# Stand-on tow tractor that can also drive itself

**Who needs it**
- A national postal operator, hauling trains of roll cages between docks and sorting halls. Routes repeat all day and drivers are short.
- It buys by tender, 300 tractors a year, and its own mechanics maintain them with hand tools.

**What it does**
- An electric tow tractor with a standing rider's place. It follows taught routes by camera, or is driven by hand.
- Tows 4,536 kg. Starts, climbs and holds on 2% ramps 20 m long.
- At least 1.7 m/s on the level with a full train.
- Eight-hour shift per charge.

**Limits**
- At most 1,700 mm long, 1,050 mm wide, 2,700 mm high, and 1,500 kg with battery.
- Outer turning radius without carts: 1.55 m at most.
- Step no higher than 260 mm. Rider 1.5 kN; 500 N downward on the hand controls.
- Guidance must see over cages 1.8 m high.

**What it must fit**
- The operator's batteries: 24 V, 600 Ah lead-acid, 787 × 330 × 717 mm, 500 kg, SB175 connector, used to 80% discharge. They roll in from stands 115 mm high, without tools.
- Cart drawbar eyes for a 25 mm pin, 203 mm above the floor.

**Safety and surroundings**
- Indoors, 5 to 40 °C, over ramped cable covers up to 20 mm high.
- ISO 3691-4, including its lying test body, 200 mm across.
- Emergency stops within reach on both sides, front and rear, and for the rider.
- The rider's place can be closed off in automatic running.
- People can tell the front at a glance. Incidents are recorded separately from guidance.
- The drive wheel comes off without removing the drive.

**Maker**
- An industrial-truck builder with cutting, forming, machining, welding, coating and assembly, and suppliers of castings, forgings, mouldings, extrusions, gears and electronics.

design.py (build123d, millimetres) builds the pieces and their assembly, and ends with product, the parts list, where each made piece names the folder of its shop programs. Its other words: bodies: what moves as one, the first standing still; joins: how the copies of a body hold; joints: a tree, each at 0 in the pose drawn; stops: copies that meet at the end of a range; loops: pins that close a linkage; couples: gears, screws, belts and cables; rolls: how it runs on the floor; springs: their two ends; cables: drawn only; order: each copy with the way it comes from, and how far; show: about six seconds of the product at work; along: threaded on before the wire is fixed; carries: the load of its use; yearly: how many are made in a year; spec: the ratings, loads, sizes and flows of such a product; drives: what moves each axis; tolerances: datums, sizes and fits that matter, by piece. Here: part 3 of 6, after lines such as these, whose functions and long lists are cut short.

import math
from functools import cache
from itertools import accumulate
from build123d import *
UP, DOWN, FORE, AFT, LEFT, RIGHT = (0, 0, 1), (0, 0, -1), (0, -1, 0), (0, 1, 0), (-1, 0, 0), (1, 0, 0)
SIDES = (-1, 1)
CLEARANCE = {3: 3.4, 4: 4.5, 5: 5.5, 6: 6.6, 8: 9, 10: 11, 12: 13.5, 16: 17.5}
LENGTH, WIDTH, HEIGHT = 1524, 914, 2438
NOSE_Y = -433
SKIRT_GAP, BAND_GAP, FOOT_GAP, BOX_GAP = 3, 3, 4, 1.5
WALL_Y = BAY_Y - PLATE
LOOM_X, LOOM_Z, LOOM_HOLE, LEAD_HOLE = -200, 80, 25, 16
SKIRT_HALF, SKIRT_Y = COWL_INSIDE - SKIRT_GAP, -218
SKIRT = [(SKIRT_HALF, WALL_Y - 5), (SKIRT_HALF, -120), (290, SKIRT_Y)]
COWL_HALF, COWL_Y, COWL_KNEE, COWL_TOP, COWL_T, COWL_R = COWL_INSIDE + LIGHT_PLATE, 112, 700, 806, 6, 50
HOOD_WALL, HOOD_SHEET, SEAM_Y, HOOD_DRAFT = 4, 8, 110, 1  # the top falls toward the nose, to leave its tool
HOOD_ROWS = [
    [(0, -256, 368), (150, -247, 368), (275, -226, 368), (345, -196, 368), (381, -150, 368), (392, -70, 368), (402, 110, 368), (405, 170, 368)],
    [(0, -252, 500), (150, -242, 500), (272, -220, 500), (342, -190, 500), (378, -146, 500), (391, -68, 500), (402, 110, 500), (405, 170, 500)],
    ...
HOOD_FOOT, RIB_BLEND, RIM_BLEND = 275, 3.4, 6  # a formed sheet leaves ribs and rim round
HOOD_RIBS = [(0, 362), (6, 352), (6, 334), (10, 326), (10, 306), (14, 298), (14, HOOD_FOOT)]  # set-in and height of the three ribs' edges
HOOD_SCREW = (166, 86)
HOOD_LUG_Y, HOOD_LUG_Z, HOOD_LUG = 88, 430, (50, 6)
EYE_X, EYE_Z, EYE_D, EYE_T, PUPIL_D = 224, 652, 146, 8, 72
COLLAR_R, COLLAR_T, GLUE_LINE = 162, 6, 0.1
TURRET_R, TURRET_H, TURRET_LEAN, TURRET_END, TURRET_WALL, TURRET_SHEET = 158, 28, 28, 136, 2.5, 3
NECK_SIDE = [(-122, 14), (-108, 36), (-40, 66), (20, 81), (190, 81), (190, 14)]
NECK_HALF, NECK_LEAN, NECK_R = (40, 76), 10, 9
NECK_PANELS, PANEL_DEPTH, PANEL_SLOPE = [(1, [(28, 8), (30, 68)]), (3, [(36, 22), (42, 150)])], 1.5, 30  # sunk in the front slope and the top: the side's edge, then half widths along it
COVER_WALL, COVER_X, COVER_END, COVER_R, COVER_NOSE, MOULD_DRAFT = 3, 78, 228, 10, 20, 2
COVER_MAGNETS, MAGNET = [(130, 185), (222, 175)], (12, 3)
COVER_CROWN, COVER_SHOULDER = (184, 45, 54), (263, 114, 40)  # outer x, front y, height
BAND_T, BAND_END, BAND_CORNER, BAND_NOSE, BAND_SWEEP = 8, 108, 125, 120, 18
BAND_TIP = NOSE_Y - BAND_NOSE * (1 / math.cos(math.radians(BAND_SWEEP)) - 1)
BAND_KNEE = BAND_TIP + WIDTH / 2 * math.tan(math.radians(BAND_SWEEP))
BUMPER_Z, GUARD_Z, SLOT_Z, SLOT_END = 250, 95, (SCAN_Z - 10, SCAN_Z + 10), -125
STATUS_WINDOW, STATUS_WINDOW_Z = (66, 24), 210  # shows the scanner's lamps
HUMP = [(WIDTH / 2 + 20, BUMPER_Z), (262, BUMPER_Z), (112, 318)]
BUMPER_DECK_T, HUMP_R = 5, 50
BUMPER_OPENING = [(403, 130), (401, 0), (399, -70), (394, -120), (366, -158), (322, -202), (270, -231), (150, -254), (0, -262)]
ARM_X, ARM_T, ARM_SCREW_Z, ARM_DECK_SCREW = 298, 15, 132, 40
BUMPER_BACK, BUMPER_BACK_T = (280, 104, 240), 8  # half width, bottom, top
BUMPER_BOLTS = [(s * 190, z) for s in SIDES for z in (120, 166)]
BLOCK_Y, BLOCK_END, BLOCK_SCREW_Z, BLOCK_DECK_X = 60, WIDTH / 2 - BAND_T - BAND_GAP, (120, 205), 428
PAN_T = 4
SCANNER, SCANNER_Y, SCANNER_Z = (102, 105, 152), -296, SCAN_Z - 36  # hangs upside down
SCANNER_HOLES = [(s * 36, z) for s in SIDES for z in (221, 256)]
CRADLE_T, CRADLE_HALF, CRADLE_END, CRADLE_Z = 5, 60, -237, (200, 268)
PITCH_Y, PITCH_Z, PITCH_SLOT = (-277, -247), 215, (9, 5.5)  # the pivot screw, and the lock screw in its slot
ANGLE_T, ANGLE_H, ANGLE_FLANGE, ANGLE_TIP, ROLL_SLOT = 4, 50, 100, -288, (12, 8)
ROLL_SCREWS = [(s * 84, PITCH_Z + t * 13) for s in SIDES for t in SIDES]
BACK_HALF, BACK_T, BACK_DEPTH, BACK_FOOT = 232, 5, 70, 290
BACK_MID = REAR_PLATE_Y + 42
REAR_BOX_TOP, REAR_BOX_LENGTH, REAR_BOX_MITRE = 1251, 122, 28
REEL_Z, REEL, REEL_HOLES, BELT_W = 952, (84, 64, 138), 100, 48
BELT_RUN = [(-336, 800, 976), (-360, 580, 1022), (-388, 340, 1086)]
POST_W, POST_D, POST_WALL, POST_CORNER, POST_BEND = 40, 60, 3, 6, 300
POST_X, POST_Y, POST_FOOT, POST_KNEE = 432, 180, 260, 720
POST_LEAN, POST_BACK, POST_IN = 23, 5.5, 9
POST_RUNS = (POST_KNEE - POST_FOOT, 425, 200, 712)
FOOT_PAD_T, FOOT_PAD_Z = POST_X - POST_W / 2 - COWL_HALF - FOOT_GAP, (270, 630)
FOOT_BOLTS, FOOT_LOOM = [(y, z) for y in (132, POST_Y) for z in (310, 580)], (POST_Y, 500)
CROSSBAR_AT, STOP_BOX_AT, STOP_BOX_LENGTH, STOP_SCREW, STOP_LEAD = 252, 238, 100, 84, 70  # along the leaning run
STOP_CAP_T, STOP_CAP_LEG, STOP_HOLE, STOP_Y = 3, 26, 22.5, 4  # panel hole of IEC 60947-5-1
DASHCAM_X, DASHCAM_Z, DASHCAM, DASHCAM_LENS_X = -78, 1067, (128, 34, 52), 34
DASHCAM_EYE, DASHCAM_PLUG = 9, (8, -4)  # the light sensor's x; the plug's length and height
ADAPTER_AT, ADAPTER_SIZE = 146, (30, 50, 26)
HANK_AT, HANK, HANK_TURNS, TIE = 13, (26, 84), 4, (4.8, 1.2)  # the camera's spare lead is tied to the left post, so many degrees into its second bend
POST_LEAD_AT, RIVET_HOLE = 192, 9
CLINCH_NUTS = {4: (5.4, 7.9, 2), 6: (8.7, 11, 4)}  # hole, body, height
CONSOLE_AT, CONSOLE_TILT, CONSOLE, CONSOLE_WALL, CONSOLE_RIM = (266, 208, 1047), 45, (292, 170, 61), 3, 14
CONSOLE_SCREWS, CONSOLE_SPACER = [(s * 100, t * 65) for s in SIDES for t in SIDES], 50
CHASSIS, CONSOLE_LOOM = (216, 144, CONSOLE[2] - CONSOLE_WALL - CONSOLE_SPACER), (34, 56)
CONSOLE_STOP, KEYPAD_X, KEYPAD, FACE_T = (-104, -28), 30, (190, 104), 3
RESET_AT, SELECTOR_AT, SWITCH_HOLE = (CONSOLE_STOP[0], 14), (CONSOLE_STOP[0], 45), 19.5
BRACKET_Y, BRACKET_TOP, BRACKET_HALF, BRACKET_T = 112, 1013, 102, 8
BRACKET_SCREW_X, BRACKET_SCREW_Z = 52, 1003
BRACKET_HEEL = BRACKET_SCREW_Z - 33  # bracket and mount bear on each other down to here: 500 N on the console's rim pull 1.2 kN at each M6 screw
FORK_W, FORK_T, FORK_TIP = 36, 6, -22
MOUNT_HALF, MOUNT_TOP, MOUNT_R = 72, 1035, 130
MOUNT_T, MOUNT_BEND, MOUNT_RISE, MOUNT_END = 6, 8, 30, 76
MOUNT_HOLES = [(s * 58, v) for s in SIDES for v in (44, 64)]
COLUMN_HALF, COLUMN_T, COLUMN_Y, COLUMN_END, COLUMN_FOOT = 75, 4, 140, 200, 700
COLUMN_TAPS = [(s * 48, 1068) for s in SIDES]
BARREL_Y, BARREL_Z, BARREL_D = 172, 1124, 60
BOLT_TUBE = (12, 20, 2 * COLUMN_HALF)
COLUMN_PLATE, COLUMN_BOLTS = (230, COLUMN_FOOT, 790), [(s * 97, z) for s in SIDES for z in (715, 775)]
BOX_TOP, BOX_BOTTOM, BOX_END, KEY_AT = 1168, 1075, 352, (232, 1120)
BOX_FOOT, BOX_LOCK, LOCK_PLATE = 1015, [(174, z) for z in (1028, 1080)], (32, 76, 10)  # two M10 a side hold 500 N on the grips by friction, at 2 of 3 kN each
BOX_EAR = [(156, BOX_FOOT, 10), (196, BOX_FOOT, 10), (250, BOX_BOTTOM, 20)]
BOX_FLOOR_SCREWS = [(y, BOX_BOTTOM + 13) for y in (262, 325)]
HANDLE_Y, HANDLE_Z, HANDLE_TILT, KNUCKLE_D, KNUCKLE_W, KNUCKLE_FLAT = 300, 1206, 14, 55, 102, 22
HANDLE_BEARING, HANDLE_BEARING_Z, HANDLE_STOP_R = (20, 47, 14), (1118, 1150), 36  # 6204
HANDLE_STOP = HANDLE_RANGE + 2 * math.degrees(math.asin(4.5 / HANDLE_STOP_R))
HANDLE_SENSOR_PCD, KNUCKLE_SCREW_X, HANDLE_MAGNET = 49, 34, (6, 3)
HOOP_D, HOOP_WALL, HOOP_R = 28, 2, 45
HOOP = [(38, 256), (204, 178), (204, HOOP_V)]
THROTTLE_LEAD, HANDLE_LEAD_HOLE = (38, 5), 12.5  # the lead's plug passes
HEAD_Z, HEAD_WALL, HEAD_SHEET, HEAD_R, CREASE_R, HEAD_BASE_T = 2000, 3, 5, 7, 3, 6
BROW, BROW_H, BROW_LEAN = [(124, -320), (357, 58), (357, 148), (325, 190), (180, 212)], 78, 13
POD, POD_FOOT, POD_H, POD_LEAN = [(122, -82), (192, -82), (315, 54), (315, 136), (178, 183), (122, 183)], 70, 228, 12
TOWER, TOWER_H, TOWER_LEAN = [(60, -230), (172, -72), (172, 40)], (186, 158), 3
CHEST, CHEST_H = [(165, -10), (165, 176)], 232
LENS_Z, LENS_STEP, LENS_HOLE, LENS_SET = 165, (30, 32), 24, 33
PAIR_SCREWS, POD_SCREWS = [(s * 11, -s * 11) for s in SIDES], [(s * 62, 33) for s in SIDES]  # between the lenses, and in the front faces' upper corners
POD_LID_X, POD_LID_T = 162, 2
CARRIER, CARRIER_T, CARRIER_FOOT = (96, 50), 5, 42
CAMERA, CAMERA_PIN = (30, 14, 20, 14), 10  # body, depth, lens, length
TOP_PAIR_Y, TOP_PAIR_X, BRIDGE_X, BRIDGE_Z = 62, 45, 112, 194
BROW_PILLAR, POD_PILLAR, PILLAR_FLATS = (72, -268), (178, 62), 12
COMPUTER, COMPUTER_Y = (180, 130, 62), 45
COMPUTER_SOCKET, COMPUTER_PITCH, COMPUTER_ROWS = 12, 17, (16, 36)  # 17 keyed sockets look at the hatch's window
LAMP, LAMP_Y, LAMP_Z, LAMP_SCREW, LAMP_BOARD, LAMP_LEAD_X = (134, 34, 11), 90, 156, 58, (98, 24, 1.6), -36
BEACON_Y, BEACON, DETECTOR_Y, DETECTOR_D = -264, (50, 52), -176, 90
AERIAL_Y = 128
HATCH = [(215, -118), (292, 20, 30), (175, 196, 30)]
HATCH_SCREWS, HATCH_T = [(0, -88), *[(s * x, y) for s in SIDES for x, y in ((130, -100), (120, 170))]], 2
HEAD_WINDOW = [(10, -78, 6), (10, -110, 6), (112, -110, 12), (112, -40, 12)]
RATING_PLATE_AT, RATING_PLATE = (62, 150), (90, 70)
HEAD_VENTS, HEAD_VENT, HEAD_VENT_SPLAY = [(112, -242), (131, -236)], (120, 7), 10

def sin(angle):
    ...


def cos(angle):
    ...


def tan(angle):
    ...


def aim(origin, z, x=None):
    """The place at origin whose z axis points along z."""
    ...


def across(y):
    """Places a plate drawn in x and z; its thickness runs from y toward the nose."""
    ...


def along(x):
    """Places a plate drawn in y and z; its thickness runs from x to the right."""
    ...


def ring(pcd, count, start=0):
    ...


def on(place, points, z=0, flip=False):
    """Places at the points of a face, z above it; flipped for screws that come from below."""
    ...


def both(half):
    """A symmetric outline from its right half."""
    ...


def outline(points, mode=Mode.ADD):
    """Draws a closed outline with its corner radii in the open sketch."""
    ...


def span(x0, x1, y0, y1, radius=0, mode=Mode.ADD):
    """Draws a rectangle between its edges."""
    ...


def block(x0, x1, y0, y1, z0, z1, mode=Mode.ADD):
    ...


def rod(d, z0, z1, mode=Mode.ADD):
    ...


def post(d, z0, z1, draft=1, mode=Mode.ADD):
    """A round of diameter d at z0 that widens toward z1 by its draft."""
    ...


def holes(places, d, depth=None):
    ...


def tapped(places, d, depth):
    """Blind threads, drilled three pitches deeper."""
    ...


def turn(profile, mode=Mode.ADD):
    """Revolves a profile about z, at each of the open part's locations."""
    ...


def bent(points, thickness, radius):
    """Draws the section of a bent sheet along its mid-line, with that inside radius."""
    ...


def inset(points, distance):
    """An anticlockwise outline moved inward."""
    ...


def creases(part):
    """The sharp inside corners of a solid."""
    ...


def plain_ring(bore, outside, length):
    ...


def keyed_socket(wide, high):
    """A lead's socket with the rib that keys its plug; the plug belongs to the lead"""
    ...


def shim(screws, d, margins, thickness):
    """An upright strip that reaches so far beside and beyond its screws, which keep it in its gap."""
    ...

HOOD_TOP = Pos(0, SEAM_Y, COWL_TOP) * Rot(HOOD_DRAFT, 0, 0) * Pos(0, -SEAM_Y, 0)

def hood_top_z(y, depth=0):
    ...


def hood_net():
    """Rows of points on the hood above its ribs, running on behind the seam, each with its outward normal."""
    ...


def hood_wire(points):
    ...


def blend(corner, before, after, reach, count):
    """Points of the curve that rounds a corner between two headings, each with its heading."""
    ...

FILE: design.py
def hood_ribs(wall, foot):
    """The ribs' rounded profile from the waist down, as (set-in, height), wall inside the skin."""
    corners = [Vector(p) for p in [(0, HOOD_ROWS[0][0][2]), *HOOD_RIBS]]
    ways = [(b - a).normalized() for a, b in zip(corners, corners[1:])]
    profile = [pair for corner, before, after in zip(corners[1:], ways, ways[1:]) for pair in blend(corner, before, after, RIB_BLEND, 2)]
    profile.append((corners[-1] + ways[-1] * (HOOD_FOOT - foot), ways[-1]))
    return [(p.X - way.Y * wall - wall, p.Y + way.X * wall) for p, way in profile]


def hood_rim(wall):
    """The rows that round the hood's shoulder into its flat top, wall inside the skin."""
    top, columns = Plane(HOOD_TOP).z_dir, []
    for corner, normal in hood_net()[-1]:
        edge = normal.cross(top).normalized()
        columns.append([p - way.cross(edge) * wall for p, way in blend(corner, edge.cross(normal), edge.cross(top), RIM_BLEND, 4)])
    return [list(row) for row in zip(*columns)]


@cache
def hood_body(wall, foot):
    """The hood as a solid down to foot, or with a wall the room inside it."""
    rows, rim, waist = [[p - normal * wall for p, normal in row] for row in hood_net()], hood_rim(wall), HOOD_ROWS[0][0][2]
    rows[0], rows[-1] = [Vector(p.X, p.Y, waist) for p in rows[0]], rim[0]
    inward = [Vector(-n.X, -n.Y).normalized() for _, n in hood_net()[0]]
    ribs = [[Vector(p.X, p.Y, z) + n * depth for p, n in zip(rows[0], inward)] for depth, z in hood_ribs(wall, foot)]
    ribs, rows, rim = [[hood_wire(row) for row in band] for band in ([rows[0], *ribs], rows, rim)]
    bands = [Shell.make_loft(ribs, ruled=True), Shell.make_loft(rows), Shell.make_loft(rim, ruled=True)]
    return Solid(Shell([Face(ribs[-1]), *[face for band in bands for face in band.faces()], Face(rim[-1])]))


@cache
def hood_place(start, way):
    """The place where a line from outside meets the hood, z pointing out of it and y up."""
    skin = max(hood_body(0, HOOD_FOOT).faces(), key=lambda face: face.area)
    point, normal = min(skin.find_intersection_points(Axis(start, way)), key=lambda hit: (hit[0] - Vector(start)).length)
    return aim(point, normal, Vector(UP).cross(normal))


def hood_lug_places():
    return [hood_place((s * 600, HOOD_LUG_Y, HOOD_LUG_Z), (-s, 0, 0)) for s in SIDES]


@cache
def make_hood():
    with BuildPart() as hood:
        add(hood_body(0, HOOD_FOOT))
        split(bisect_by=Plane.XZ.offset(-SEAM_Y))
        add(hood_body(HOOD_WALL, HOOD_FOOT - 40), mode=Mode.SUBTRACT)
        holes(on(HOOD_TOP, both([HOOD_SCREW]), COWL_TOP - hood_top_z(SEAM_Y)), 9, 10)
        holes(hood_lug_places(), 8, 10)
    return hood.part


@cache
def make_eye():
    with BuildPart() as eye:
        rod(40, 0, 1)
        turn([(0, 1), (EYE_D / 2, 1), (EYE_D / 2, 3), (EYE_D / 2 - 8, 3), (EYE_D / 2 - 12, EYE_T), (0, EYE_T)])
    return eye.part


@cache
def make_pupil():
    with BuildPart() as pupil:
        rod(PUPIL_D, 0, 1)
    return pupil.part


@cache
def make_turret_collar():
    with BuildPart() as collar:
        with BuildSketch():
            Circle(COLLAR_R)
            span(-HOOD_SCREW[0] - 12, HOOD_SCREW[0] + 12, HOOD_SCREW[1] - 14, HOOD_SCREW[1] + 14, 8)
            span(-COLLAR_R, COLLAR_R, SEAM_Y, COLLAR_R, mode=Mode.SUBTRACT)
            with Locations((0, -15)):
                Circle(100, mode=Mode.SUBTRACT)
        extrude(amount=COLLAR_T)
        holes(both([HOOD_SCREW]), CLEARANCE[6])
    return collar.part


def neck_panel(edge, half, wall):
    """What a sunk panel takes from a face of the neck, or with a wall from the room under it."""
    foot, head = [Vector(0, *p) for p in NECK_SIDE[edge : edge + 2]]
    face = Plane(foot, RIGHT, Vector(RIGHT).cross(head - foot))
    with BuildPart(mode=Mode.PRIVATE) as panel:
        for depth in (-1, PANEL_DEPTH):
            set_in = depth / tan(PANEL_SLOPE) - wall * tan(PANEL_SLOPE / 2)
            with BuildSketch(face.offset(-wall - depth)):
                outline([(x, y, 8 - set_in) for x, y in inset(both(half), set_in)])
        loft(ruled=True)
    return panel.part


def turret_body(wall, foot):
    """The turret cap as a solid down to foot, or with a wall the room inside it."""
    with BuildPart() as neck:
        with BuildSketch(Plane.YZ):
            outline(inset([(y, z if z > NECK_SIDE[0][1] else 4) for y, z in NECK_SIDE[::-1]], wall))
        extrude(amount=100, both=True)
        with BuildSketch():
            outline(inset(both([(NECK_HALF[0], -160), (NECK_HALF[1] + 6, 220)]), wall / cos(NECK_LEAN)))
        extrude(amount=100, taper=NECK_LEAN, mode=Mode.INTERSECT)
        fillet([e for e in neck.edges() if e.center().Z > 15 and abs(e.center().X) > 10 and e.center().Y < 150], NECK_R - wall)
        for edge, half in NECK_PANELS:
            add(neck_panel(edge, half, wall), mode=Mode.SUBTRACT)
    with BuildPart() as body:
        with BuildSketch(Plane.XZ):
            rim, top = TURRET_R - wall / cos(TURRET_LEAN), TURRET_H - wall
            outline([(0, foot), (rim - foot * tan(TURRET_LEAN), foot), (rim - top * tan(TURRET_LEAN), top, NECK_R - wall), (0, top)])
        revolve(axis=Axis.Z)
        add(neck.part)
    return body.part


@cache
def make_turret_cap():
    with BuildPart() as cap:
        add(turret_body(0, 0))
        add(turret_body(TURRET_WALL, -8), mode=Mode.SUBTRACT)
        split(bisect_by=Plane.XZ.offset(-TURRET_END))
    return cap.part


def cover_body(wall):
    """The right top cover as a solid, or with a wall the room inside it."""
    (crown_x, crown_y, crown_h), (shoulder_x, shoulder_y, shoulder_h) = COVER_CROWN, COVER_SHOULDER
    slope = math.degrees(math.atan2(crown_h - COVER_NOSE, COLUMN_Y - crown_y))
    with BuildPart() as shoulder:
        with BuildSketch(Plane.XY.offset(-5)):
            span(crown_x - 30, shoulder_x - wall, shoulder_y + wall, COVER_END - wall)
        extrude(amount=shoulder_h + 5 - wall, taper=MOULD_DRAFT)
        fillet([e for e in shoulder.edges() if e.center().Z > 0 and e.center().X > crown_x], COVER_R + 4 - wall)
    with BuildPart() as body:
        with BuildSketch(Plane.XY.offset(-5)):
            span(COVER_X + wall, crown_x - wall, crown_y + wall, COVER_END - wall)
        extrude(amount=crown_h + 5 - wall, taper=MOULD_DRAFT)
        split(bisect_by=Plane((0, crown_y, COVER_NOSE - wall / cos(slope)), z_dir=(0, -sin(slope), cos(slope))), keep=Keep.BOTTOM)
        fillet([e for e in body.edges() if e.center().Z > 0 and e.center().X > COVER_X + 20], COVER_R - wall)
        add(shoulder.part)
        post(2 * (COLLAR_R + 1 + wall), -6, 80, MOULD_DRAFT, Mode.SUBTRACT)
    return body.part


def cover_room():
    """What the core forms: the room, the seats of two magnets and the notch over the collar's ear"""
    with BuildPart() as room:
        add(cover_body(COVER_WALL))
        for at, height in zip(COVER_MAGNETS, (COVER_CROWN[2], COVER_SHOULDER[2])):
            with Locations(at):
                post(MAGNET[0] + 3, 0, height, 0.6, Mode.SUBTRACT)
                post(MAGNET[0] - 2, height - COVER_WALL, 0, 0.6)
                rod(MAGNET[0] + 0.1, -1, MAGNET[1])
        with BuildSketch(Plane.XY.offset(-1)):
            span(120, HOOD_SCREW[0] + 13.5, HOOD_SCREW[1] - 16, HOOD_SCREW[1] + 16)
        extrude(amount=COLLAR_T + 6, taper=3)
    return room.part


@cache
def make_right_top_cover():
    with BuildPart() as cover:
        add(cover_body(0))
        add(cover_room(), mode=Mode.SUBTRACT)
        split(bisect_by=Plane.XY)
    return cover.part


@cache
def make_left_top_cover():
    with BuildPart() as cover:
        add(make_right_top_cover())
        mirror(about=Plane.YZ, mode=Mode.REPLACE)
    return cover.part


# ---------------------------------------------------------------- Bumper


def band_line(depth, end=BAND_END):
    """The bumper's plan, depth inside its outer face."""
    half, knee, tip = WIDTH / 2 - depth, BAND_KNEE + depth * tan(45 - BAND_SWEEP / 2), BAND_TIP + depth / cos(BAND_SWEEP)
    corners = [(-half, end), (-half, knee), (0, tip), (half, knee), (half, end)]
    with BuildLine(mode=Mode.PRIVATE) as line:
        FilletPolyline(*corners, radius=[BAND_CORNER - depth, BAND_NOSE - depth, BAND_CORNER - depth])
    return line.wire()


def band_plan(depth, end):
    line = band_line(depth, end)
    return Face(Wire([*line.edges(), Edge.make_line(line @ 1, line @ 0)]))


def hump_line():
    with BuildLine(mode=Mode.PRIVATE) as line:
        FilletPolyline(*[(x, BAND_END + 50, z) for x, z in both(HUMP)], radius=HUMP_R)
    return line.wire()


def thickened(faces, thickness, toward):
    """A sheet behind these faces, on the side of a point, its edges square to it as a laser leaves them."""
    skin = Shell(faces)
    face = max(skin.faces().filter_by(GeomType.PLANE), key=lambda f: f.area)
    return Solid.thicken(skin, math.copysign(thickness, face.normal_at().dot(Vector(toward) - face.center())))


def arm_place(side):
    """On the bumper's outer face in line with an arm: z points out of the face, y up."""
    return aim((side * ARM_X, BAND_TIP + ARM_X * tan(BAND_SWEEP), 0), (side * sin(BAND_SWEEP), -cos(BAND_SWEEP), 0), (cos(BAND_SWEEP), side * sin(BAND_SWEEP), 0))


BAND_SCREWS = [aim((s * WIDTH / 2, BLOCK_Y, z), (s, 0, 0)) for s in SIDES for z in BLOCK_SCREW_Z]
GUARD_SCREWS = [arm_place(s) * Pos(0, ARM_SCREW_Z) for s in SIDES]
DECK_SCREWS = [Pos((arm_place(s) * Pos(0, BUMPER_Z, -ARM_DECK_SCREW)).position) for s in SIDES] + [Pos(s * BLOCK_DECK_X, BLOCK_Y, BUMPER_Z) for s in SIDES]


@cache
def make_bumper_band():
    crest = hump_line()
    under = Face(Wire([*crest.edges(), *Wire.make_polygon([crest @ 1, crest @ 1 - (0, 0, 300), crest @ 0 - (0, 0, 300), crest @ 0], close=False).edges()]))
    wall = Shell.extrude(Pos(0, 0, GUARD_Z) * band_line(0), (0, 0, 300)) & Solid.extrude(under, (0, -700, 0))
    wall = Shell(wall.faces()) - Pos(0, SLOT_END - 250, SLOT_Z[1] - 100) * Box(1000, 500, 200)
    wall -= Pos(0, NOSE_Y, STATUS_WINDOW_Z) * Box(STATUS_WINDOW[0], 60, STATUS_WINDOW[1])
    with BuildPart() as band:
        add(thickened(wall.faces(), BAND_T, (0, 0, BUMPER_Z)))
        for place in BAND_SCREWS:
            with Locations(place):
                CounterSinkHole(CLEARANCE[8] / 2, 9, depth=BAND_T + 1, counter_sink_angle=90)
    return band.part


@cache
def make_scanner_guard():
    with BuildPart() as guard:
        with BuildSketch(Plane.XY.offset(GUARD_Z)):
            trace(band_line(BAND_T / 2, SLOT_END - 2).edges(), BAND_T)
        extrude(amount=SLOT_Z[0] - GUARD_Z)
        holes(GUARD_SCREWS, CLEARANCE[10], BAND_T + 1)
    return guard.part

@cache
def make_bumper_deck():
    with BuildSketch() as plan:
        add(band_plan(BAND_T + 1, BAND_END))
        with BuildLine():
            edge = Spline(*both(BUMPER_OPENING))
            Line(edge @ 1, edge @ 0)
        make_face(mode=Mode.SUBTRACT)
    top = Shell.extrude(hump_line(), (0, -700, 0)) & Solid.extrude(plan.face(), (0, 0, 500))
    with BuildPart() as deck:
        add(thickened(top.faces(), BUMPER_DECK_T, (0, 0, 0)))
        holes(DECK_SCREWS, CLEARANCE[6], 10)
    return deck.part


@cache
def make_bumper_arm():
    """Drawn from the bumper's face toward the frame; its mouth leaves the scanner's plane free"""
    reach = (SKIRT_Y - BUMPER_BACK_T - BAND_TIP - ARM_X * tan(BAND_SWEEP) - ARM_T / 2 * sin(BAND_SWEEP)) / cos(BAND_SWEEP)
    top = BUMPER_Z - BUMPER_DECK_T
    with BuildPart() as arm:
        with BuildSketch():
            span(BAND_T, reach, BUMPER_BACK[1], top)
            span(-20, reach - 30, SLOT_Z[0] - 6, SLOT_Z[1] + 6, 10, Mode.SUBTRACT)
        extrude(amount=ARM_T / 2, both=True)
        tapped([aim((BAND_T, ARM_SCREW_Z, 0), LEFT)], 10, 20)
        tapped([aim((ARM_DECK_SCREW, top, 0), AFT)], 6, 14)
    return arm.part


@cache
def make_bumper_back():
    half, bottom, top = BUMPER_BACK
    with BuildPart() as plate:
        with BuildSketch():
            span(-half, half, bottom, top, 5)
        extrude(amount=BUMPER_BACK_T)
        holes(BUMPER_BOLTS, CLEARANCE[12])
        holes(ROLL_SCREWS, 6)
    return plate.part


@cache
def make_bumper_pan():
    with BuildPart() as pan:
        with BuildSketch():
            add(band_plan(BAND_T, SLOT_END - 2))
            outline(inset(both(SKIRT[::-1]), -4), Mode.SUBTRACT)
        extrude(amount=PAN_T)
    return pan.part


@cache
def make_scanner_bracket():
    """The right one; turned over, it is the left one."""
    back, leg = SKIRT_Y - BUMPER_BACK_T, CRADLE_HALF + ANGLE_T / 2
    with BuildPart() as bracket:
        with BuildSketch(Plane.XY.offset(PITCH_Z)):
            bent([(ANGLE_FLANGE, back - ANGLE_T / 2), (leg, back - ANGLE_T / 2), (leg, ANGLE_TIP)], ANGLE_T, ANGLE_T)
        extrude(amount=ANGLE_H / 2, both=True)
        with BuildSketch(Plane(across(back))), Locations(*ROLL_SCREWS[2:]):
            SlotOverall(*ROLL_SLOT, rotation=90)
        with BuildSketch(Plane(along(CRADLE_HALF))), Locations((PITCH_Y[1], PITCH_Z)):
            SlotOverall(*PITCH_SLOT, rotation=90)
        extrude(amount=ANGLE_T, mode=Mode.SUBTRACT)
        holes(on(along(leg), [(PITCH_Y[0], PITCH_Z)]), CLEARANCE[5], ANGLE_T)
    return bracket.part


@cache
def make_scanner_cradle():
    leg = CRADLE_HALF - CRADLE_T / 2
    with BuildPart() as cradle:
        with BuildSketch(Plane.XY.offset(CRADLE_Z[0])):
            bent(both([(leg, CRADLE_END), (leg, SCANNER_Y + CRADLE_T / 2)]), CRADLE_T, CRADLE_T)
        extrude(amount=CRADLE_Z[1] - CRADLE_Z[0])
        holes(on(across(SCANNER_Y), SCANNER_HOLES), CLEARANCE[5], CRADLE_T + 1)
        holes(through_sides([(y, PITCH_Z) for y in PITCH_Y], CRADLE_HALF), 5, CRADLE_T + 1)
    return cradle.part


@cache
def make_scanner():
    wide, deep, high = SCANNER
    with BuildPart() as scanner:
        with BuildSketch(Plane.XY.offset(SCANNER_Z + 58)):
            outline(both([(wide / 2, -deep / 2, 40), (wide / 2, deep / 2, 4)]))
        extrude(amount=high - 58)
        turn([(0, SCANNER_Z), (38, SCANNER_Z), (47, SCANNER_Z + 58), (0, SCANNER_Z + 58)])
        holes([aim((x, deep / 2, z), AFT) for x, z in SCANNER_HOLES], 5, 10)
    return scanner.part


# ---------------------------------------------------------------- Arch


def post_run():
    """The right post from foot to head: the length of each straight, then the angle and axis of the bend after it."""
    bends = [(POST_LEAN, Axis.X), (POST_LEAN + POST_BACK, -Axis.X), (POST_IN, -Axis.Y), (0, None)]
    ends = [0, *[POST_BEND * tan(angle / 2) for angle, _ in bends]]
    return [(run - a - b, *bend) for run, a, b, bend in zip(POST_RUNS, ends, ends[1:], bends)]


def post_places():
    """The place at the start of each straight and of each bend, with the bend's axis."""
    place, places = Pos(POST_X, POST_Y, POST_FOOT), []
    for straight, angle, axis in post_run():
        start, place = place, place * Pos(0, 0, straight)
        centre = axis.direction.cross(Vector(UP)) * POST_BEND if axis else None
        places.append((start, place, Axis(centre, axis.direction).located(place) if axis else None))
        if axis:
            place = place * Pos(centre) * Location((0, 0, 0), axis.direction, angle) * Pos(-centre)
    return places


LEAN = Pos(0, POST_Y, POST_KNEE) * Rot(POST_LEAN, 0, 0)
CROSSBAR = LEAN * Pos(0, 0, CROSSBAR_AT)
POST_LEADS = [LEAN * aim((s * (POST_X - POST_W / 2), 0, POST_LEAD_AT), (-s, 0, 0)) for s in SIDES]


def post_section(wide=POST_W, deep=POST_D):
    with BuildSketch(mode=Mode.PRIVATE) as section:
        RectangleRounded(wide, deep, POST_CORNER)
        RectangleRounded(wide - 2 * POST_WALL, deep - 2 * POST_WALL, POST_CORNER - POST_WALL, mode=Mode.SUBTRACT)
    return section.face()


@cache
def make_right_post():
    with BuildPart() as post:
        for (straight, angle, _), (start, end, axis) in zip(post_run(), post_places()):
            extrude(start * post_section(), straight)
            if axis:
                revolve(end * post_section(), axis, angle)
        feet = [p for p in FOOT_BOLTS if p[0] == POST_Y]
        holes([aim((POST_X - POST_W / 2, y, z), LEFT) for y, z in feet], CLEARANCE[12], 5)
        holes([aim((POST_X + POST_W / 2, y, z), RIGHT) for y, z in feet], 22, 5)  # the bolt heads pass
        holes([aim((POST_X - POST_W / 2, *FOOT_LOOM), LEFT)], LOOM_HOLE, 5)
        holes([LEAN * aim((POST_X, -POST_D / 2, STOP_BOX_AT - STOP_LEAD), FORE), POST_LEADS[1]], LEAD_HOLE, 5)
    return post.part


@cache
def make_left_post():
    with BuildPart() as post:
        add(make_right_post())
        mirror(about=Plane.YZ, mode=Mode.REPLACE)
    return post.part


@cache
def make_post_plug():
    with BuildPart() as plug:
        with BuildSketch():
            RectangleRounded(POST_W, POST_D, POST_CORNER)
        extrude(amount=-4)
        extrude(post_section(POST_W - 2 * POST_WALL + 0.8, POST_D - 2 * POST_WALL + 0.8), 14)
    return plug.part


def foot_plate(thickness):
    with BuildPart() as plate:
        with BuildSketch():
            span(COWL_Y + 2, WALL_Y - 2, *FOOT_PAD_Z, 8)
        extrude(amount=thickness)
        holes(FOOT_BOLTS, CLEARANCE[12])
        holes([FOOT_LOOM], LOOM_HOLE)
    return plate.part


@cache
def make_foot_pad():
    return foot_plate(FOOT_PAD_T)


@cache
def make_foot_shim():
    return foot_plate(FOOT_GAP)


BRACKET_FEET = [(CONSOLE_AT[0] + s * (BRACKET_HALF - FORK_W / 2), -2) for s in SIDES]
DASHCAM_FOOT = (DASHCAM_X, -14)


@cache
def make_crossbar():
    with BuildPart() as bar:
        extrude(Plane.YZ * post_section(POST_D, POST_W), POST_X - POST_W / 2, both=True)
        holes(on(Pos(), [*BRACKET_FEET, DASHCAM_FOOT], POST_W / 2), RIVET_HOLE, 5)
    return bar.part


@cache
def make_stop_box():
    """Its top is at z = 0 and its outer wall toward -y."""
    with BuildPart() as box:
        extrude(post_section(), -STOP_BOX_LENGTH)
        holes([aim((0, -POST_D / 2, -STOP_SCREW), FORE)], CLEARANCE[6], 5)
        holes([aim((0, POST_D / 2, -STOP_LEAD), AFT)], LEAD_HOLE, 5)
    return box.part


@cache
def make_rear_stop_box():
    with BuildPart() as box:
        extrude(post_section(), -REAR_BOX_LENGTH - 30)
        split(bisect_by=Plane((0, 0, -REAR_BOX_LENGTH), z_dir=(0, sin(REAR_BOX_MITRE), cos(REAR_BOX_MITRE))))
        holes([aim((0, -POST_D / 2, -STOP_SCREW), FORE)], CLEARANCE[6], 5)
        holes([aim((0, POST_D / 2, -STOP_LEAD), AFT)], LEAD_HOLE, 5)
    return box.part


def stop_hole(middle):
    """The keyed panel hole of IEC 60947-5-1."""
    with Locations(middle):
        rod(STOP_HOLE, -1, 5, Mode.SUBTRACT)
        block(-1.6, 1.6, 0, 24.1 - STOP_HOLE / 2, -1, 5, Mode.SUBTRACT)


@cache
def make_stop_cap():
    leg = POST_WALL - POST_D / 2 + STOP_CAP_T / 2
    with BuildPart() as cap:
        with BuildSketch(Plane.YZ):
            bent([(0, STOP_CAP_T / 2), (leg, STOP_CAP_T / 2), (leg, -STOP_SCREW - 12)], STOP_CAP_T, STOP_CAP_T)
        extrude(amount=STOP_CAP_LEG / 2, both=True)
        with BuildSketch():
            span(-POST_W / 2, POST_W / 2, leg + 2 * STOP_CAP_T, POST_D / 2 - 1, 4)
        extrude(amount=STOP_CAP_T)
        stop_hole((0, STOP_Y))
        holes([aim((0, leg, -STOP_SCREW), FORE)], CLINCH_NUTS[6][0], 5)
    return cap.part


@cache
def make_stop_button():
    """Mushroom and bezel are one piece, without their stroke"""
    with BuildPart() as button:
        with BuildSketch(Plane.XZ):
            outline([(0, -14), (11, -14), (11, 0), (14, 0), (14, 8), (12, 8), (12, 14), (15, 17), (20, 32, 3), (20, 40, 4), (0, 43)])
        revolve(axis=Axis.Z)
        block(-1.4, 1.4, 0, 12.5, -2.5, 0)
    return button.part


@cache
def make_stop_contacts():
    with BuildPart() as contacts:
        rod(30, -16, -STOP_CAP_T)
        block(-14, 14, -14, 14, -48, -16)
        rod(22, -15, 0, Mode.SUBTRACT)
    return contacts.part


BELT_START = Vector(-BACK_HALF - REEL[0], BACK_MID - 5, REEL_Z)
BELT_CLIP = Pos(-2 * POST_X, 0, 0) * post_places()[2][0] * Pos(8, POST_D / 2, 28)


@cache
def make_barrier_belt():
    run = [BELT_START + Vector(-0.6, 0, 0), BELT_START + Vector(-0.6, -40, 0), *BELT_RUN, (BELT_CLIP * Pos(0, 8, 0)).position]
    with BuildPart() as belt:
        for point in run:
            with BuildSketch(Plane(Vector(point) - BELT_START, RIGHT, FORE)):
                Rectangle(1.2, BELT_W)
        loft(ruled=True)
        with Locations(Pos(-BELT_START) * BELT_CLIP):
            block(-9, 9, 0, 14, -BELT_W / 2 - 4, BELT_W / 2 + 4)
    return belt.part


# ---------------------------------------------------------------- Console and dashboard camera

CONSOLE_FACE = aim(CONSOLE_AT, (0, sin(CONSOLE_TILT), cos(CONSOLE_TILT)), RIGHT)
BRACKET_SCREWS = [aim((CONSOLE_AT[0] + s * BRACKET_SCREW_X, BRACKET_Y, BRACKET_SCREW_Z), FORE) for s in SIDES]


def console_plan(depth):
    half, top = CONSOLE[0] / 2, CONSOLE[1] / 2
    return inset(both([(half - 32, -top), (half, 32 - top), (half, top - 14), (half - 14, top)]), depth)


def console_body(wall):
    """Rim and tub of the console as a solid, or with a wall the room inside them."""
    wide, high, deep = CONSOLE
    with BuildPart() as body:
        with BuildSketch(Plane.XY.offset(1)):
            RectangleRounded(wide - 2 * wall, high + 4 - 2 * wall, 24 - wall)
        extrude(amount=wall - CONSOLE_RIM - 1, taper=MOULD_DRAFT)
        with BuildSketch(Plane.XY.offset(4 - CONSOLE_RIM)):
            outline([(x, y, 6 - wall) for x, y in console_plan(2 + wall)])
        extrude(amount=wall + CONSOLE_RIM - 4 - deep, taper=5)
    return body.part


def console_room():
    """What the core forms: the room and the holes in its floor"""
    deep = CONSOLE[2]
    with BuildPart() as room:
        add(console_body(CONSOLE_WALL))
        with Locations(*MOUNT_HOLES):
            rod(CLEARANCE[5], -deep - 1, 5 - deep)
        with Locations(CONSOLE_LOOM):
            rod(LEAD_HOLE, -deep - 1, 5 - deep)
    return room.part


@cache
def make_console_case():
    with BuildPart() as case:
        add(console_body(0))
        add(console_room(), mode=Mode.SUBTRACT)
        split(bisect_by=Plane.XY, keep=Keep.BOTTOM)
    return case.part


@cache
def make_console_chassis():
    """Carries the face on its standoffs, so that a blow on the stop button passes the plastic by"""
    with BuildPart() as chassis:
        with BuildSketch():
            RectangleRounded(*CHASSIS[:2], 6)
            with Locations((0, -24)):
                RectangleRounded(150, 56, 10, mode=Mode.SUBTRACT)
        extrude(amount=CHASSIS[2])
        holes(CONSOLE_SCREWS, 4)
        holes(MOUNT_HOLES, 5)
        holes([CONSOLE_LOOM], LEAD_HOLE)
    return chassis.part


@cache
def make_console_mount():
    """Runs down the bracket to its heel, up to the console's back."""
    shift, upright = Pos(-CONSOLE_AT[0], 0, 0), BRACKET_Y + BRACKET_T + MOUNT_T / 2
    back = Plane(CONSOLE_FACE * Pos(0, MOUNT_END, -CONSOLE[2] - MOUNT_T / 2))
    low = BRACKET_HEEL - (MOUNT_BEND + MOUNT_T / 2) * tan(45 + MOUNT_RISE / 2)
    knee = Vector(back.intersect(Axis((0, upright, low), (0, cos(MOUNT_RISE), sin(MOUNT_RISE)))))
    with BuildPart() as mount:
        with BuildSketch(Plane.YZ):
            bent([(upright, MOUNT_TOP + 1), (upright, low), (knee.Y, knee.Z), (back.origin.Y, back.origin.Z)], MOUNT_T, MOUNT_BEND)
        extrude(amount=MOUNT_HALF, both=True)
        with BuildSketch(Plane.XZ):
            with Locations((0, MOUNT_TOP - MOUNT_R)):
                Circle(MOUNT_R)
        extrude(amount=-CONSOLE_AT[1] - MOUNT_END, mode=Mode.INTERSECT)
        holes([shift * p for p in BRACKET_SCREWS], 6, BRACKET_T + MOUNT_T + 1)
        holes(on(shift * CONSOLE_FACE, MOUNT_HOLES, -CONSOLE[2]), CLEARANCE[5], MOUNT_T + 1)
        holes(on(shift * CONSOLE_FACE, [CONSOLE_LOOM], -CONSOLE[2]), LEAD_HOLE, MOUNT_T + 1)
    return mount.part


@cache
def make_console_face():
    with BuildPart() as face:
        with BuildSketch():
            RectangleRounded(CONSOLE[0], CONSOLE[1] + 4, 24)
            with Locations((KEYPAD_X, 0)):
                RectangleRounded(*KEYPAD, 5, mode=Mode.SUBTRACT)
        extrude(amount=FACE_T)
        holes(CONSOLE_SCREWS, CLEARANCE[4])
        stop_hole(CONSOLE_STOP)
        holes([RESET_AT, SELECTOR_AT], SWITCH_HOLE)
    return face.part


@cache
def make_keypad():
    wide, high = KEYPAD
    with BuildPart() as keypad:
        with BuildSketch():
            RectangleRounded(wide - 1, high - 1, 5)
        extrude(amount=-28)
        with BuildSketch():
            RectangleRounded(wide + 12, high + 12, 8)
        extrude(amount=3)
        block(-88, 8, -42, 42, 2, 3, Mode.SUBTRACT)
        with Locations((54, 0, 3)), GridLocations(24, 23, 3, 4):
            Box(18, 17, 2)
    return keypad.part


@cache
def make_console_bracket():
    with BuildPart() as bracket:
        with BuildSketch():
            span(-BRACKET_HALF, BRACKET_HALF, BRACKET_HEEL - 2, BRACKET_TOP, 3)
        extrude(amount=BRACKET_T)
        holes(both([(BRACKET_SCREW_X, BRACKET_SCREW_Z)]), CLEARANCE[6])
    return bracket.part


@cache
def make_console_foot():
    """A fork that lies on the crossbar; its rear edge is welded to the bracket from above and below."""
    length = (BRACKET_Y - (CROSSBAR * Pos(0, 0, POST_W / 2)).position.Y) / cos(POST_LEAN)
    screw, slot = BRACKET_FEET[0][1], CLEARANCE[6]
    with BuildPart() as foot:
        with BuildSketch() as plan:
            span(-FORK_W / 2, FORK_W / 2, FORK_TIP, length)
            SlotCenterPoint((0, FORK_TIP), (0, screw), slot, mode=Mode.SUBTRACT)
            fillet(plan.vertices().group_by(Axis.Y)[0], 6)
        extrude(amount=FORK_T)
    return foot.part


@cache
def make_reset_button():
    """Cap and bezel are one piece, without their stroke"""
    with BuildPart() as button:
        add(make_key_switch())
        turn([(0, 5), (7.5, 5), (7.5, 7, 0.5), (0, 7)])
    return button.part


@cache
def make_mode_key():
    """It stands on the selector's face, without its blade or its turn"""
    with BuildPart() as key:
        with BuildSketch(Plane.XZ):
            span(-4, 4, 5, 16)
            with Locations((0, 24)):
                Circle(11)
        extrude(amount=1, both=True)
    return key.part


DASHCAM_AT = Pos(DASHCAM_X, (CROSSBAR * Pos(0, 10, POST_W / 2 + 20)).position.Y, DASHCAM_Z)


def dashcam_clip():
    """Draws the mount's clip from the front: waisted on the left, and notched round the light sensor."""
    span(-20, 14, -DASHCAM[2], DASHCAM[2])
    with Locations((-34, -6)):
        Circle(20, mode=Mode.SUBTRACT)
    with Locations((DASHCAM_EYE + 8, -4)):
        SlotOverall(28, 12, mode=Mode.SUBTRACT)


@cache
def make_dashcam():
    wide, deep, high = DASHCAM
    with BuildPart() as camera:
        Box(wide, deep, high)
        fillet(camera.edges().filter_by(Axis.X), 14)
        fillet(camera.edges().filter_by(lambda e: abs(e.center().X) > wide / 2 - 1), 4)
        with BuildSketch(Plane.XZ):
            dashcam_clip()
        extrude(amount=deep, mode=Mode.SUBTRACT)
        with Locations(aim((-wide / 2, 0, DASHCAM_PLUG[1]), LEFT)):
            turn([(0, -1), (12, -1), (12, DASHCAM_PLUG[0], 5), (0, DASHCAM_PLUG[0])])
        holes([aim((DASHCAM_EYE, -deep / 2, -4), FORE)], 4, 1)
        block(-60, -22, -deep, 1 - deep / 2, -5, -3, Mode.SUBTRACT)
        holes([aim((DASHCAM_LENS_X, -deep / 2, 0), FORE)], 28, 6)
    return camera.part


@cache
def make_dashcam_lens():
    with BuildPart() as lens:
        turn([(0, -6), (14, -6), (14, 5, 1), (9, 5), (6, 1), (0, 2)])
    return lens.part


@cache
def make_dashcam_mount():
    _, deep, high = DASHCAM
    foot = DASHCAM_AT.inverse() * CROSSBAR * Pos(DASHCAM_X, 0, POST_W / 2)
    ball = (foot * Pos(0, 10, 20)).position
    with BuildPart() as mount:
        with BuildSketch(Plane.YZ.offset(-20)):
            outline([(0, -high / 2), (0, high / 2), (-deep / 2, high / 2, 14), (-deep / 2, -high / 2, 14)])
        extrude(amount=34)
        with BuildSketch(Plane.XZ):
            dashcam_clip()
        extrude(amount=deep, mode=Mode.INTERSECT)
        rod(14, ball.Z, -high / 2)
        rod(22, -high / 2 - 20, -high / 2 - 6)
        with Locations(ball):
            Sphere(13, rotation=(90, 0, 0))
        with Locations(foot):
            rod(50, 0, 6)
            block(-19, 19, 2, 18, 6, 22)
        holes([foot * Pos(0, DASHCAM_FOOT[1])], CLEARANCE[6], 7)
    return mount.part


@cache
def make_dashcam_adapter():
    wide, long, thick = ADAPTER_SIZE
    with BuildPart() as adapter:
        block(-wide / 2, wide / 2, -long / 2, long / 2, 0, thick)
        fillet(adapter.edges().filter_by(Axis.Y), 4)
    return adapter.part


def hank_place():
    _, start, axis = post_places()[1]
    return Pos(-2 * POST_X, 0, 0) * Pos(axis.position) * Location((0, 0, 0), axis.direction, HANK_AT) * Pos(-axis.position) * start


@cache
def make_cable_tie():
    """Goes round the left post and the hank on its inner face."""
    wide, thick = TIE
    loop = [(-POST_W / 2, -POST_D / 2), (POST_W / 2, -POST_D / 2), (POST_W / 2 + 21, -HANK[0] / 2 - 3)]
    loop += [(x, -y) for x, y in loop[::-1]]
    with BuildPart() as tie:
        with BuildSketch():
            outline([(x, y, POST_CORNER + thick) for x, y in inset(loop, -thick)])
            span(-POST_W / 2 - 5, -POST_W / 2, -22, -15, 1)
            outline([(x, y, POST_CORNER) for x, y in loop], Mode.SUBTRACT)
        extrude(amount=wide / 2, both=True)
    return tie.part


# ---------------------------------------------------------------- Head

HEAD = Pos(0, 0, HEAD_Z)


def tier(points, foot, top, lean, wall, drop=0, fall=0):
    """A leaning tier of the head's cover with rounded edges, drop longer at its foot; its top falls to the rear by fall."""
    with BuildPart() as body:
        with BuildSketch(Plane.XY.offset(foot - drop)):
            outline(inset(points, wall / cos(lean) - drop * tan(lean)))
        extrude(amount=top - foot + drop + 10, taper=lean)
        split(bisect_by=Plane((0, points[0][1], top - wall / cos(fall)), z_dir=(0, sin(fall), cos(fall))), keep=Keep.BOTTOM)
        fillet([e for e in body.edges() if e.center().Z > foot - drop + 1], HEAD_R - wall)
    return body.part


@cache
def head_body(wall, drop):
    """The head's cover as a solid, or with a wall the room inside it."""
    fall = math.degrees(math.atan2(TOWER_H[0] - TOWER_H[1], TOWER[1][1] - TOWER[0][1]))
    with BuildPart() as body:
        add(tier(POD, POD_FOOT, POD_H, POD_LEAN, wall, 4))
        mirror(about=Plane.YZ)
        add(tier(both(CHEST), POD_FOOT, CHEST_H, TOWER_LEAN, wall, 8))
        add(tier(both(TOWER), POD_FOOT, TOWER_H[0], TOWER_LEAN, wall, 12, fall))
        add(tier(both(BROW), 0, BROW_H, BROW_LEAN, wall, drop))
        fillet(creases(body.part), CREASE_R + wall)
    return body.part


def pod_face(side, edge, z):
    """The middle of a pod's face at height z: z points out of it, y up along it."""
    a, b = [Vector(side * x, y) for x, y in inset(POD, (z - POD_FOOT) * tan(POD_LEAN))[edge : edge + 2]]
    out = (b - a).normalized().rotate(Axis.Z, -90 * side)
    return aim((a + b) / 2 + Vector(0, 0, z), out * cos(POD_LEAN) + Vector(0, 0, sin(POD_LEAN)), Vector(UP).cross(out))


STEREO_FACES = [pod_face(s, edge, LENS_Z) for s in SIDES for edge in (1, 3)]
PAIR_SEATS, POD_SEATS = [p for face in STEREO_FACES for p in on(face, PAIR_SCREWS)], [p for face in STEREO_FACES[::2] for p in on(face, POD_SCREWS)]
LENSES = [(s * LENS_STEP[0], s * LENS_STEP[1]) for s in SIDES]
TOP_LENSES = both([(TOP_PAIR_X, TOP_PAIR_Y)])
LAMPS = [Pos(0, LAMP_Y - pod_face(s, 2, LAMP_Z).position.Y, 0) * pod_face(s, 2, LAMP_Z) * Rot(0, 0, 90) for s in SIDES]
CARRIER_HEEL = (LENS_Z - HEAD_BASE_T - CARRIER_T / 2 - (LENS_SET + CARRIER_T / 2) * sin(POD_LEAN)) / cos(POD_LEAN)
CARRIER_SOLE = Pos(0, -CARRIER_HEEL, -CARRIER_T / 2) * Rot(POD_LEAN - 90, 0, 0)
CARRIERS = [face * Pos(0, 0, -LENS_SET) for face in STEREO_FACES]
CARRIER_HOLES = [(s * 32, 13 - CARRIER_FOOT) for s in SIDES]
CARRIER_SCREWS = [p for carrier in CARRIERS for p in on(carrier * CARRIER_SOLE, CARRIER_HOLES, CARRIER_T / 2)]
BEACON_HOLES = [(s * 15, BEACON_Y) for s in SIDES]
DETECTOR_HOLES = [(s * 30, DETECTOR_Y) for s in SIDES]
COMPUTER_SOCKETS = [((k - (count - 1) / 2) * COMPUTER_PITCH, z) for count, z in zip((8, 9), COMPUTER_ROWS) for k in range(count)]
COMPUTER_HOLES = [(s * (COMPUTER[0] / 2 - 6), COMPUTER_Y + t * (COMPUTER[1] / 2 + 8)) for s in SIDES for t in SIDES]
PILLARS = [*both([BROW_PILLAR]), *both([POD_PILLAR]), *both([(BRIDGE_X, TOP_PAIR_Y)])]


@cache
def make_head_cover():
    with BuildPart() as cover:
        add(head_body(0, 0))
        add(head_body(HEAD_WALL, 12), mode=Mode.SUBTRACT)
        holes([p for face in STEREO_FACES for p in on(face, LENSES)], LENS_HOLE, 6)
        holes([*PAIR_SEATS, *POD_SEATS], CLEARANCE[4], 6)
        holes(on(Pos(), TOP_LENSES, CHEST_H), LENS_HOLE, 6)
        holes([(0, AERIAL_Y, CHEST_H)], 12.5, 6)
        holes(on(Pos(), both([BROW_PILLAR]), BROW_H) + on(Pos(), both([POD_PILLAR]), POD_H), 7, 6)
        holes(on(Pos(), BEACON_HOLES, BROW_H) + [p for lamp in LAMPS for p in on(lamp, both([(LAMP_SCREW, 0)]))], CLEARANCE[4], 6)
        holes([(0, BEACON_Y, BROW_H), *[lamp * Pos(LAMP_LEAD_X, 0) for lamp in LAMPS]], 12, 6)
    return cover.part


@cache
def make_pod_lid():
    """Covers the flat of the right pod's top; turned over, it covers the left one."""
    with BuildPart() as lid:
        with BuildSketch() as plan:
            outline(inset(POD, (POD_H - POD_FOOT) * tan(POD_LEAN) + HEAD_R))
            split(bisect_by=Plane.YZ.offset(POD_LID_X))
            fillet(plan.vertices(), 4)
        extrude(amount=POD_LID_T / 2, both=True)
        holes([POD_PILLAR], 7)
    return lid.part


@cache
def make_head_base():
    top = post_places()[-1][0]
    rise = (top * Pos(0, 0, 1)).position - top.position
    middle = top.position + rise * ((HEAD_Z + HEAD_BASE_T / 2 - top.position.Z) / rise.Z)
    with BuildPart() as base:
        with BuildSketch():
            outline([(x, y, 6) for x, y in inset(both(BROW), HEAD_WALL + 2.5)])
            for s in SIDES:
                span(s * (middle.X - POST_W / 2 - 1), s * 400, middle.Y - POST_D / 2 - 1, middle.Y + POST_D / 2 + 1, mode=Mode.SUBTRACT)
                with Locations(*[(s * x, y) for x, y in HEAD_VENTS]):
                    SlotOverall(*HEAD_VENT, rotation=90 - s * HEAD_VENT_SPLAY, mode=Mode.SUBTRACT)
            outline(both(HEAD_WINDOW), Mode.SUBTRACT)
        extrude(amount=HEAD_BASE_T)
        holes([*[(p.position.X, p.position.Y) for p in CARRIER_SCREWS], *COMPUTER_HOLES, *HATCH_SCREWS], 5)
        holes(PILLARS, CLEARANCE[6])
        holes(DETECTOR_HOLES, CLEARANCE[4])
        holes([(0, DETECTOR_Y)], 16)
    return base.part


@cache
def make_head_hatch():
    with BuildPart() as hatch:
        with BuildSketch():
            outline(both(HATCH))
        extrude(amount=HATCH_T)
        holes(HATCH_SCREWS, CLEARANCE[5])
        holes(PILLARS[2:], 14)
    return hatch.part


@cache
def make_pillar(top):
    """Stands on the head's base and reaches that height"""
    with BuildPart() as pillar:
        with BuildSketch():
            RegularPolygon(PILLAR_FLATS / 2, 6, major_radius=False)
        extrude(amount=top - HEAD_BASE_T)
        tapped([(0, 0, 0), (0, 0, top - HEAD_BASE_T)], 6, 14)
    return pillar.part


@cache
def make_rating_plate():
    with BuildPart() as plate:
        with BuildSketch():
            RectangleRounded(*RATING_PLATE, 5)
        extrude(amount=HATCH_T)
    return plate.part


@cache
def make_camera_carrier():
    """Its cameras stand on z = 0"""
    toe = (CARRIER_SOLE * Pos(0, -CARRIER_FOOT)).position
    with BuildPart() as carrier:
        with BuildSketch(Plane.YZ):
            bent([(CARRIER[1], -CARRIER_T / 2), (-CARRIER_HEEL, -CARRIER_T / 2), (toe.Y, toe.Z)], CARRIER_T, 6)
        extrude(amount=CARRIER[0] / 2, both=True)
        holes(LENSES, CLEARANCE[5], CARRIER_T + 1)
        holes([(x, y - CAMERA_PIN) for x, y in LENSES], 4.1, CARRIER_T + 1)
        holes([(0, 0)], 14, CARRIER_T + 1)
        holes(PAIR_SCREWS, 4, CARRIER_T + 1)
        holes(on(CARRIER_SOLE, CARRIER_HOLES), CLEARANCE[5], CARRIER_T)
    return carrier.part


@cache
def make_camera_bridge():
    with BuildPart() as bridge:
        with BuildSketch():
            RectangleRounded(2 * BRIDGE_X + 24, 44, 6)
        extrude(amount=CARRIER_T)
        holes(both([(BRIDGE_X, 0)]), CLEARANCE[6])
        holes(both([(TOP_PAIR_X, 0)]), CLEARANCE[5])
        holes(both([(TOP_PAIR_X, -CAMERA_PIN)]), 4.1)
    return bridge.part


@cache
def make_camera():
    body, depth, lens, length = CAMERA
    with BuildPart() as camera:
        with BuildSketch():
            RectangleRounded(body, body, 3)
        extrude(amount=depth)
        turn([(0, depth), (lens / 2, depth), (lens / 2, depth + length, 0.5), (7, depth + length), (4, depth + length - 3), (0, depth + length - 2)])
        with Locations((0, -CAMERA_PIN)):
            rod(4, -3, 0)
        holes([(0, 0)], 5, 8)
    return camera.part


@cache
def make_computer():
    wide, deep, high = COMPUTER
    with BuildPart() as computer:
        block(-wide / 2, wide / 2, -deep / 2 - 15, deep / 2 + 15, 0, 3)
        block(-wide / 2, wide / 2, -deep / 2, deep / 2, 3, high)
        with Locations((0, 0, high)), GridLocations(14, 1, 12, 1):
            Box(8, deep, 24, mode=Mode.SUBTRACT)
        with Locations(*on(across(-deep / 2), COMPUTER_SOCKETS)):
            keyed_socket(COMPUTER_SOCKET, COMPUTER_SOCKET)
        holes([(x, y - COMPUTER_Y) for x, y in COMPUTER_HOLES], CLEARANCE[5])
    return computer.part


@cache
def make_lamp_lens():
    long, wide, high = LAMP
    with BuildPart() as lens:
        with BuildSketch():
            RectangleRounded(long, wide, 8)
        extrude(amount=high)
        chamfer(lens.edges().group_by(Axis.Z)[-1], 2)
        with BuildSketch():
            RectangleRounded(LAMP_BOARD[0] + 4, LAMP_BOARD[1] + 2, 4)
        extrude(amount=high - 3, mode=Mode.SUBTRACT)
        holes(both([(LAMP_SCREW, 0)]), CLEARANCE[4])
    return lens.part


@cache
def make_lamp_board():
    """Its lamps are amber only, and show both the vehicle's state and its turns"""
    with BuildPart() as board:
        with BuildSketch():
            RectangleRounded(*LAMP_BOARD[:2], 3)
        extrude(amount=LAMP_BOARD[2])
    return board.part


@cache
def make_beacon():
    d, high = BEACON
    with BuildPart() as beacon:
        with BuildSketch(Plane.XZ):
            outline([(0, 0), (d / 2, 0), (d / 2, 10), (d / 2 - 6, high, 7), (0, high)])
        revolve(axis=Axis.Z)
        holes([(x, 0) for x, _ in BEACON_HOLES], 4, 9)
    return beacon.part


@cache
def make_detector():
    with BuildPart() as detector:
        turn([(0, 0), (DETECTOR_D / 2, 0), (DETECTOR_D / 2, 10, 3), (32, 10), (28, 7), (14, 7), (9, 11), (0, 12)])
        holes([(x, 0) for x, _ in DETECTOR_HOLES], 4, 6.5)
    return detector.part


@cache
def make_aerial():
    high = HEIGHT - HEAD_Z - CHEST_H
    with BuildPart() as aerial:
        turn([(0, -14), (6, -14), (6, 0), (15, 0), (15, 14, 2), (8, 26), (5, high, 2), (0, high)])
    return aerial.part


# ---------------------------------------------------------------- Column and handle

BOX_INSIDE = COLUMN_HALF + BOX_GAP
BOX_HALF = BOX_INSIDE + COLUMN_T
HANDLE_AXIS = Pos(0, HANDLE_Y, 0)
HANDLE = Pos(0, HANDLE_Y, HANDLE_Z) * Rot(HANDLE_TILT, 0, 0)
HOUSING_HOLES = [(HANDLE_STOP_R * sin(a), HANDLE_STOP_R * cos(a)) for a in (HANDLE_STOP, 180, -HANDLE_STOP)]
HANDLE_SENSOR_HOLES = ring(HANDLE_SENSOR_PCD, 2)
HANDLE_LOOM = (40, BOX_BOTTOM + 40)
HOOP_ENDS = [aim((s * HOOP[0][0], HOOP[0][1], 0), (s * (HOOP[1][0] - HOOP[0][0]), HOOP[1][1] - HOOP[0][1], 0), UP) for s in SIDES]
THROTTLE_HOLES = [end * aim((-HOOP_D / 2, 0, THROTTLE_LEAD[0]), LEFT) for end in HOOP_ENDS]


def through_sides(points, half):
    """Places on both side faces of the column or its box, pointing out."""
    return [aim((s * half, y, z), (s, 0, 0)) for s in SIDES for y, z in points]


@cache
def make_column():
    web, side, top = COLUMN_Y + COLUMN_T / 2, COLUMN_HALF - COLUMN_T / 2, BARREL_Z - BARREL_D / 2 - 1
    with BuildPart() as column:
        with BuildSketch(Plane.XY.offset(COLUMN_FOOT)):
            bent(both([(side, COLUMN_END), (side, web)]), COLUMN_T, COLUMN_T)
        extrude(amount=top - COLUMN_FOOT)
        with BuildSketch(Plane.YZ.offset(-COLUMN_HALF), Plane.YZ.offset(COLUMN_HALF - COLUMN_T)):
            outline([(COLUMN_Y + 10, top), (COLUMN_END, top), (COLUMN_END, BARREL_Z + 32, 15), (COLUMN_Y + 10, BARREL_Z + 32, 15)])
        extrude(amount=COLUMN_T)
        holes(through_sides([(BARREL_Y, BARREL_Z)], COLUMN_HALF), BOLT_TUBE[1] + 0.4, 5)
        holes(through_sides(BOX_LOCK, COLUMN_HALF), CLEARANCE[10], 5)
        holes(on(across(COLUMN_Y), COLUMN_TAPS), 4, 5)
    return column.part


@cache
def make_lock_plate():
    """Welded inside the column, it gives the steering box's screws their threads"""
    (y, low), (_, high) = BOX_LOCK
    with BuildPart() as plate:
        with BuildSketch():
            with Locations((y, (low + high) / 2)):
                RectangleRounded(*LOCK_PLATE[:2], 5)
        extrude(amount=LOCK_PLATE[2])
        holes(BOX_LOCK, 10)
    return plate.part


@cache
def make_column_back():
    with BuildPart() as plate:
        with BuildSketch():
            span(COLUMN_T - COLUMN_HALF, COLUMN_HALF - COLUMN_T, COWL_TOP + 4, BOX_BOTTOM - 2)
        extrude(amount=COLUMN_T)
    return plate.part


@cache
def make_column_plate():
    with BuildPart() as plate:
        with BuildSketch():
            span(-COLUMN_PLATE[0] / 2, COLUMN_PLATE[0] / 2, *COLUMN_PLATE[1:], 8)
        extrude(amount=WALL_Y - COLUMN_END)
        holes(COLUMN_BOLTS, CLEARANCE[10])
    return plate.part


@cache
def make_barrel():
    return plain_ring(BARREL_D - 6, BARREL_D, 2 * (COLUMN_HALF - COLUMN_T))


@cache
def make_bolt_tube():
    return plain_ring(*BOLT_TUBE)

@cache
def make_steering_box():
    top, side, back = BOX_TOP - COLUMN_T / 2, BOX_HALF - COLUMN_T / 2, BOX_END + 10
    with BuildPart() as box:
        with BuildSketch(Plane(across(BOX_END))):
            bent(both([(side, BOX_FOOT), (side, top)]), COLUMN_T, COLUMN_T)
        extrude(amount=BOX_END - COLUMN_Y + 2)
        with BuildSketch(Plane.YZ):
            outline([(COLUMN_Y - 2, BOX_BOTTOM, 30), *BOX_EAR, (BOX_END, BOX_BOTTOM, 10), (BOX_END, BOX_TOP + 1), (COLUMN_Y - 2, BOX_TOP + 1)])
        extrude(amount=100, both=True, mode=Mode.INTERSECT)
        with BuildSketch(Plane.YZ):
            bent([(BOX_END - 10, top), (back, top), (back, BOX_BOTTOM)], COLUMN_T, COLUMN_T)
        extrude(amount=BOX_INSIDE - 6, both=True)
        holes([(0, HANDLE_Y, BOX_TOP)], 36, 5)
        holes(on(HANDLE_AXIS, HOUSING_HOLES, BOX_TOP), CLEARANCE[6], 5)
        holes(through_sides([(BARREL_Y, BARREL_Z)], BOX_HALF), CLEARANCE[10], 5)
        holes(through_sides(BOX_LOCK, BOX_HALF), CLEARANCE[10], 5)
        holes(through_sides(BOX_FLOOR_SCREWS, BOX_HALF), CLEARANCE[4], 5)
        holes(through_sides([KEY_AT], BOX_HALF)[:1], SWITCH_HOLE, 5)
        holes(on(across(back), [HANDLE_LOOM]), LEAD_HOLE, 5)
    return box.part


@cache
def make_box_shim():
    return shim([*BOX_LOCK, (BARREL_Y, BARREL_Z)], 10, (16, 12), BOX_GAP)


@cache
def make_box_floor():
    with BuildPart() as floor:
        with BuildSketch(Plane(across(BOX_END))):
            bent(both([(BOX_INSIDE - 1, BOX_BOTTOM + 24), (BOX_INSIDE - 1, BOX_BOTTOM + 1)]), 2, 2)
        extrude(amount=BOX_END - COLUMN_END - 6)
        holes(through_sides(BOX_FLOOR_SCREWS, BOX_INSIDE), CLINCH_NUTS[4][0], 3)
    return floor.part


@cache
def make_clamp_knob():
    with BuildPart() as knob:
        with BuildSketch(Plane.XZ):
            outline([(0, 0), (13, 0), (13, 8), (9, 10), (9, 20), (24, 24, 4), (24, 38, 8), (0, 41)])
        revolve(axis=Axis.Z)
        holes([(0, 0)], 10, 26)
    return knob.part


@cache
def make_key_switch():
    with BuildPart() as switch:
        turn([(0, 5), (12, 5, 2), (12, 0), (9.5, 0), (9.5, -14), (8.5, -14), (8.5, -34), (0, -34)])
    return switch.part
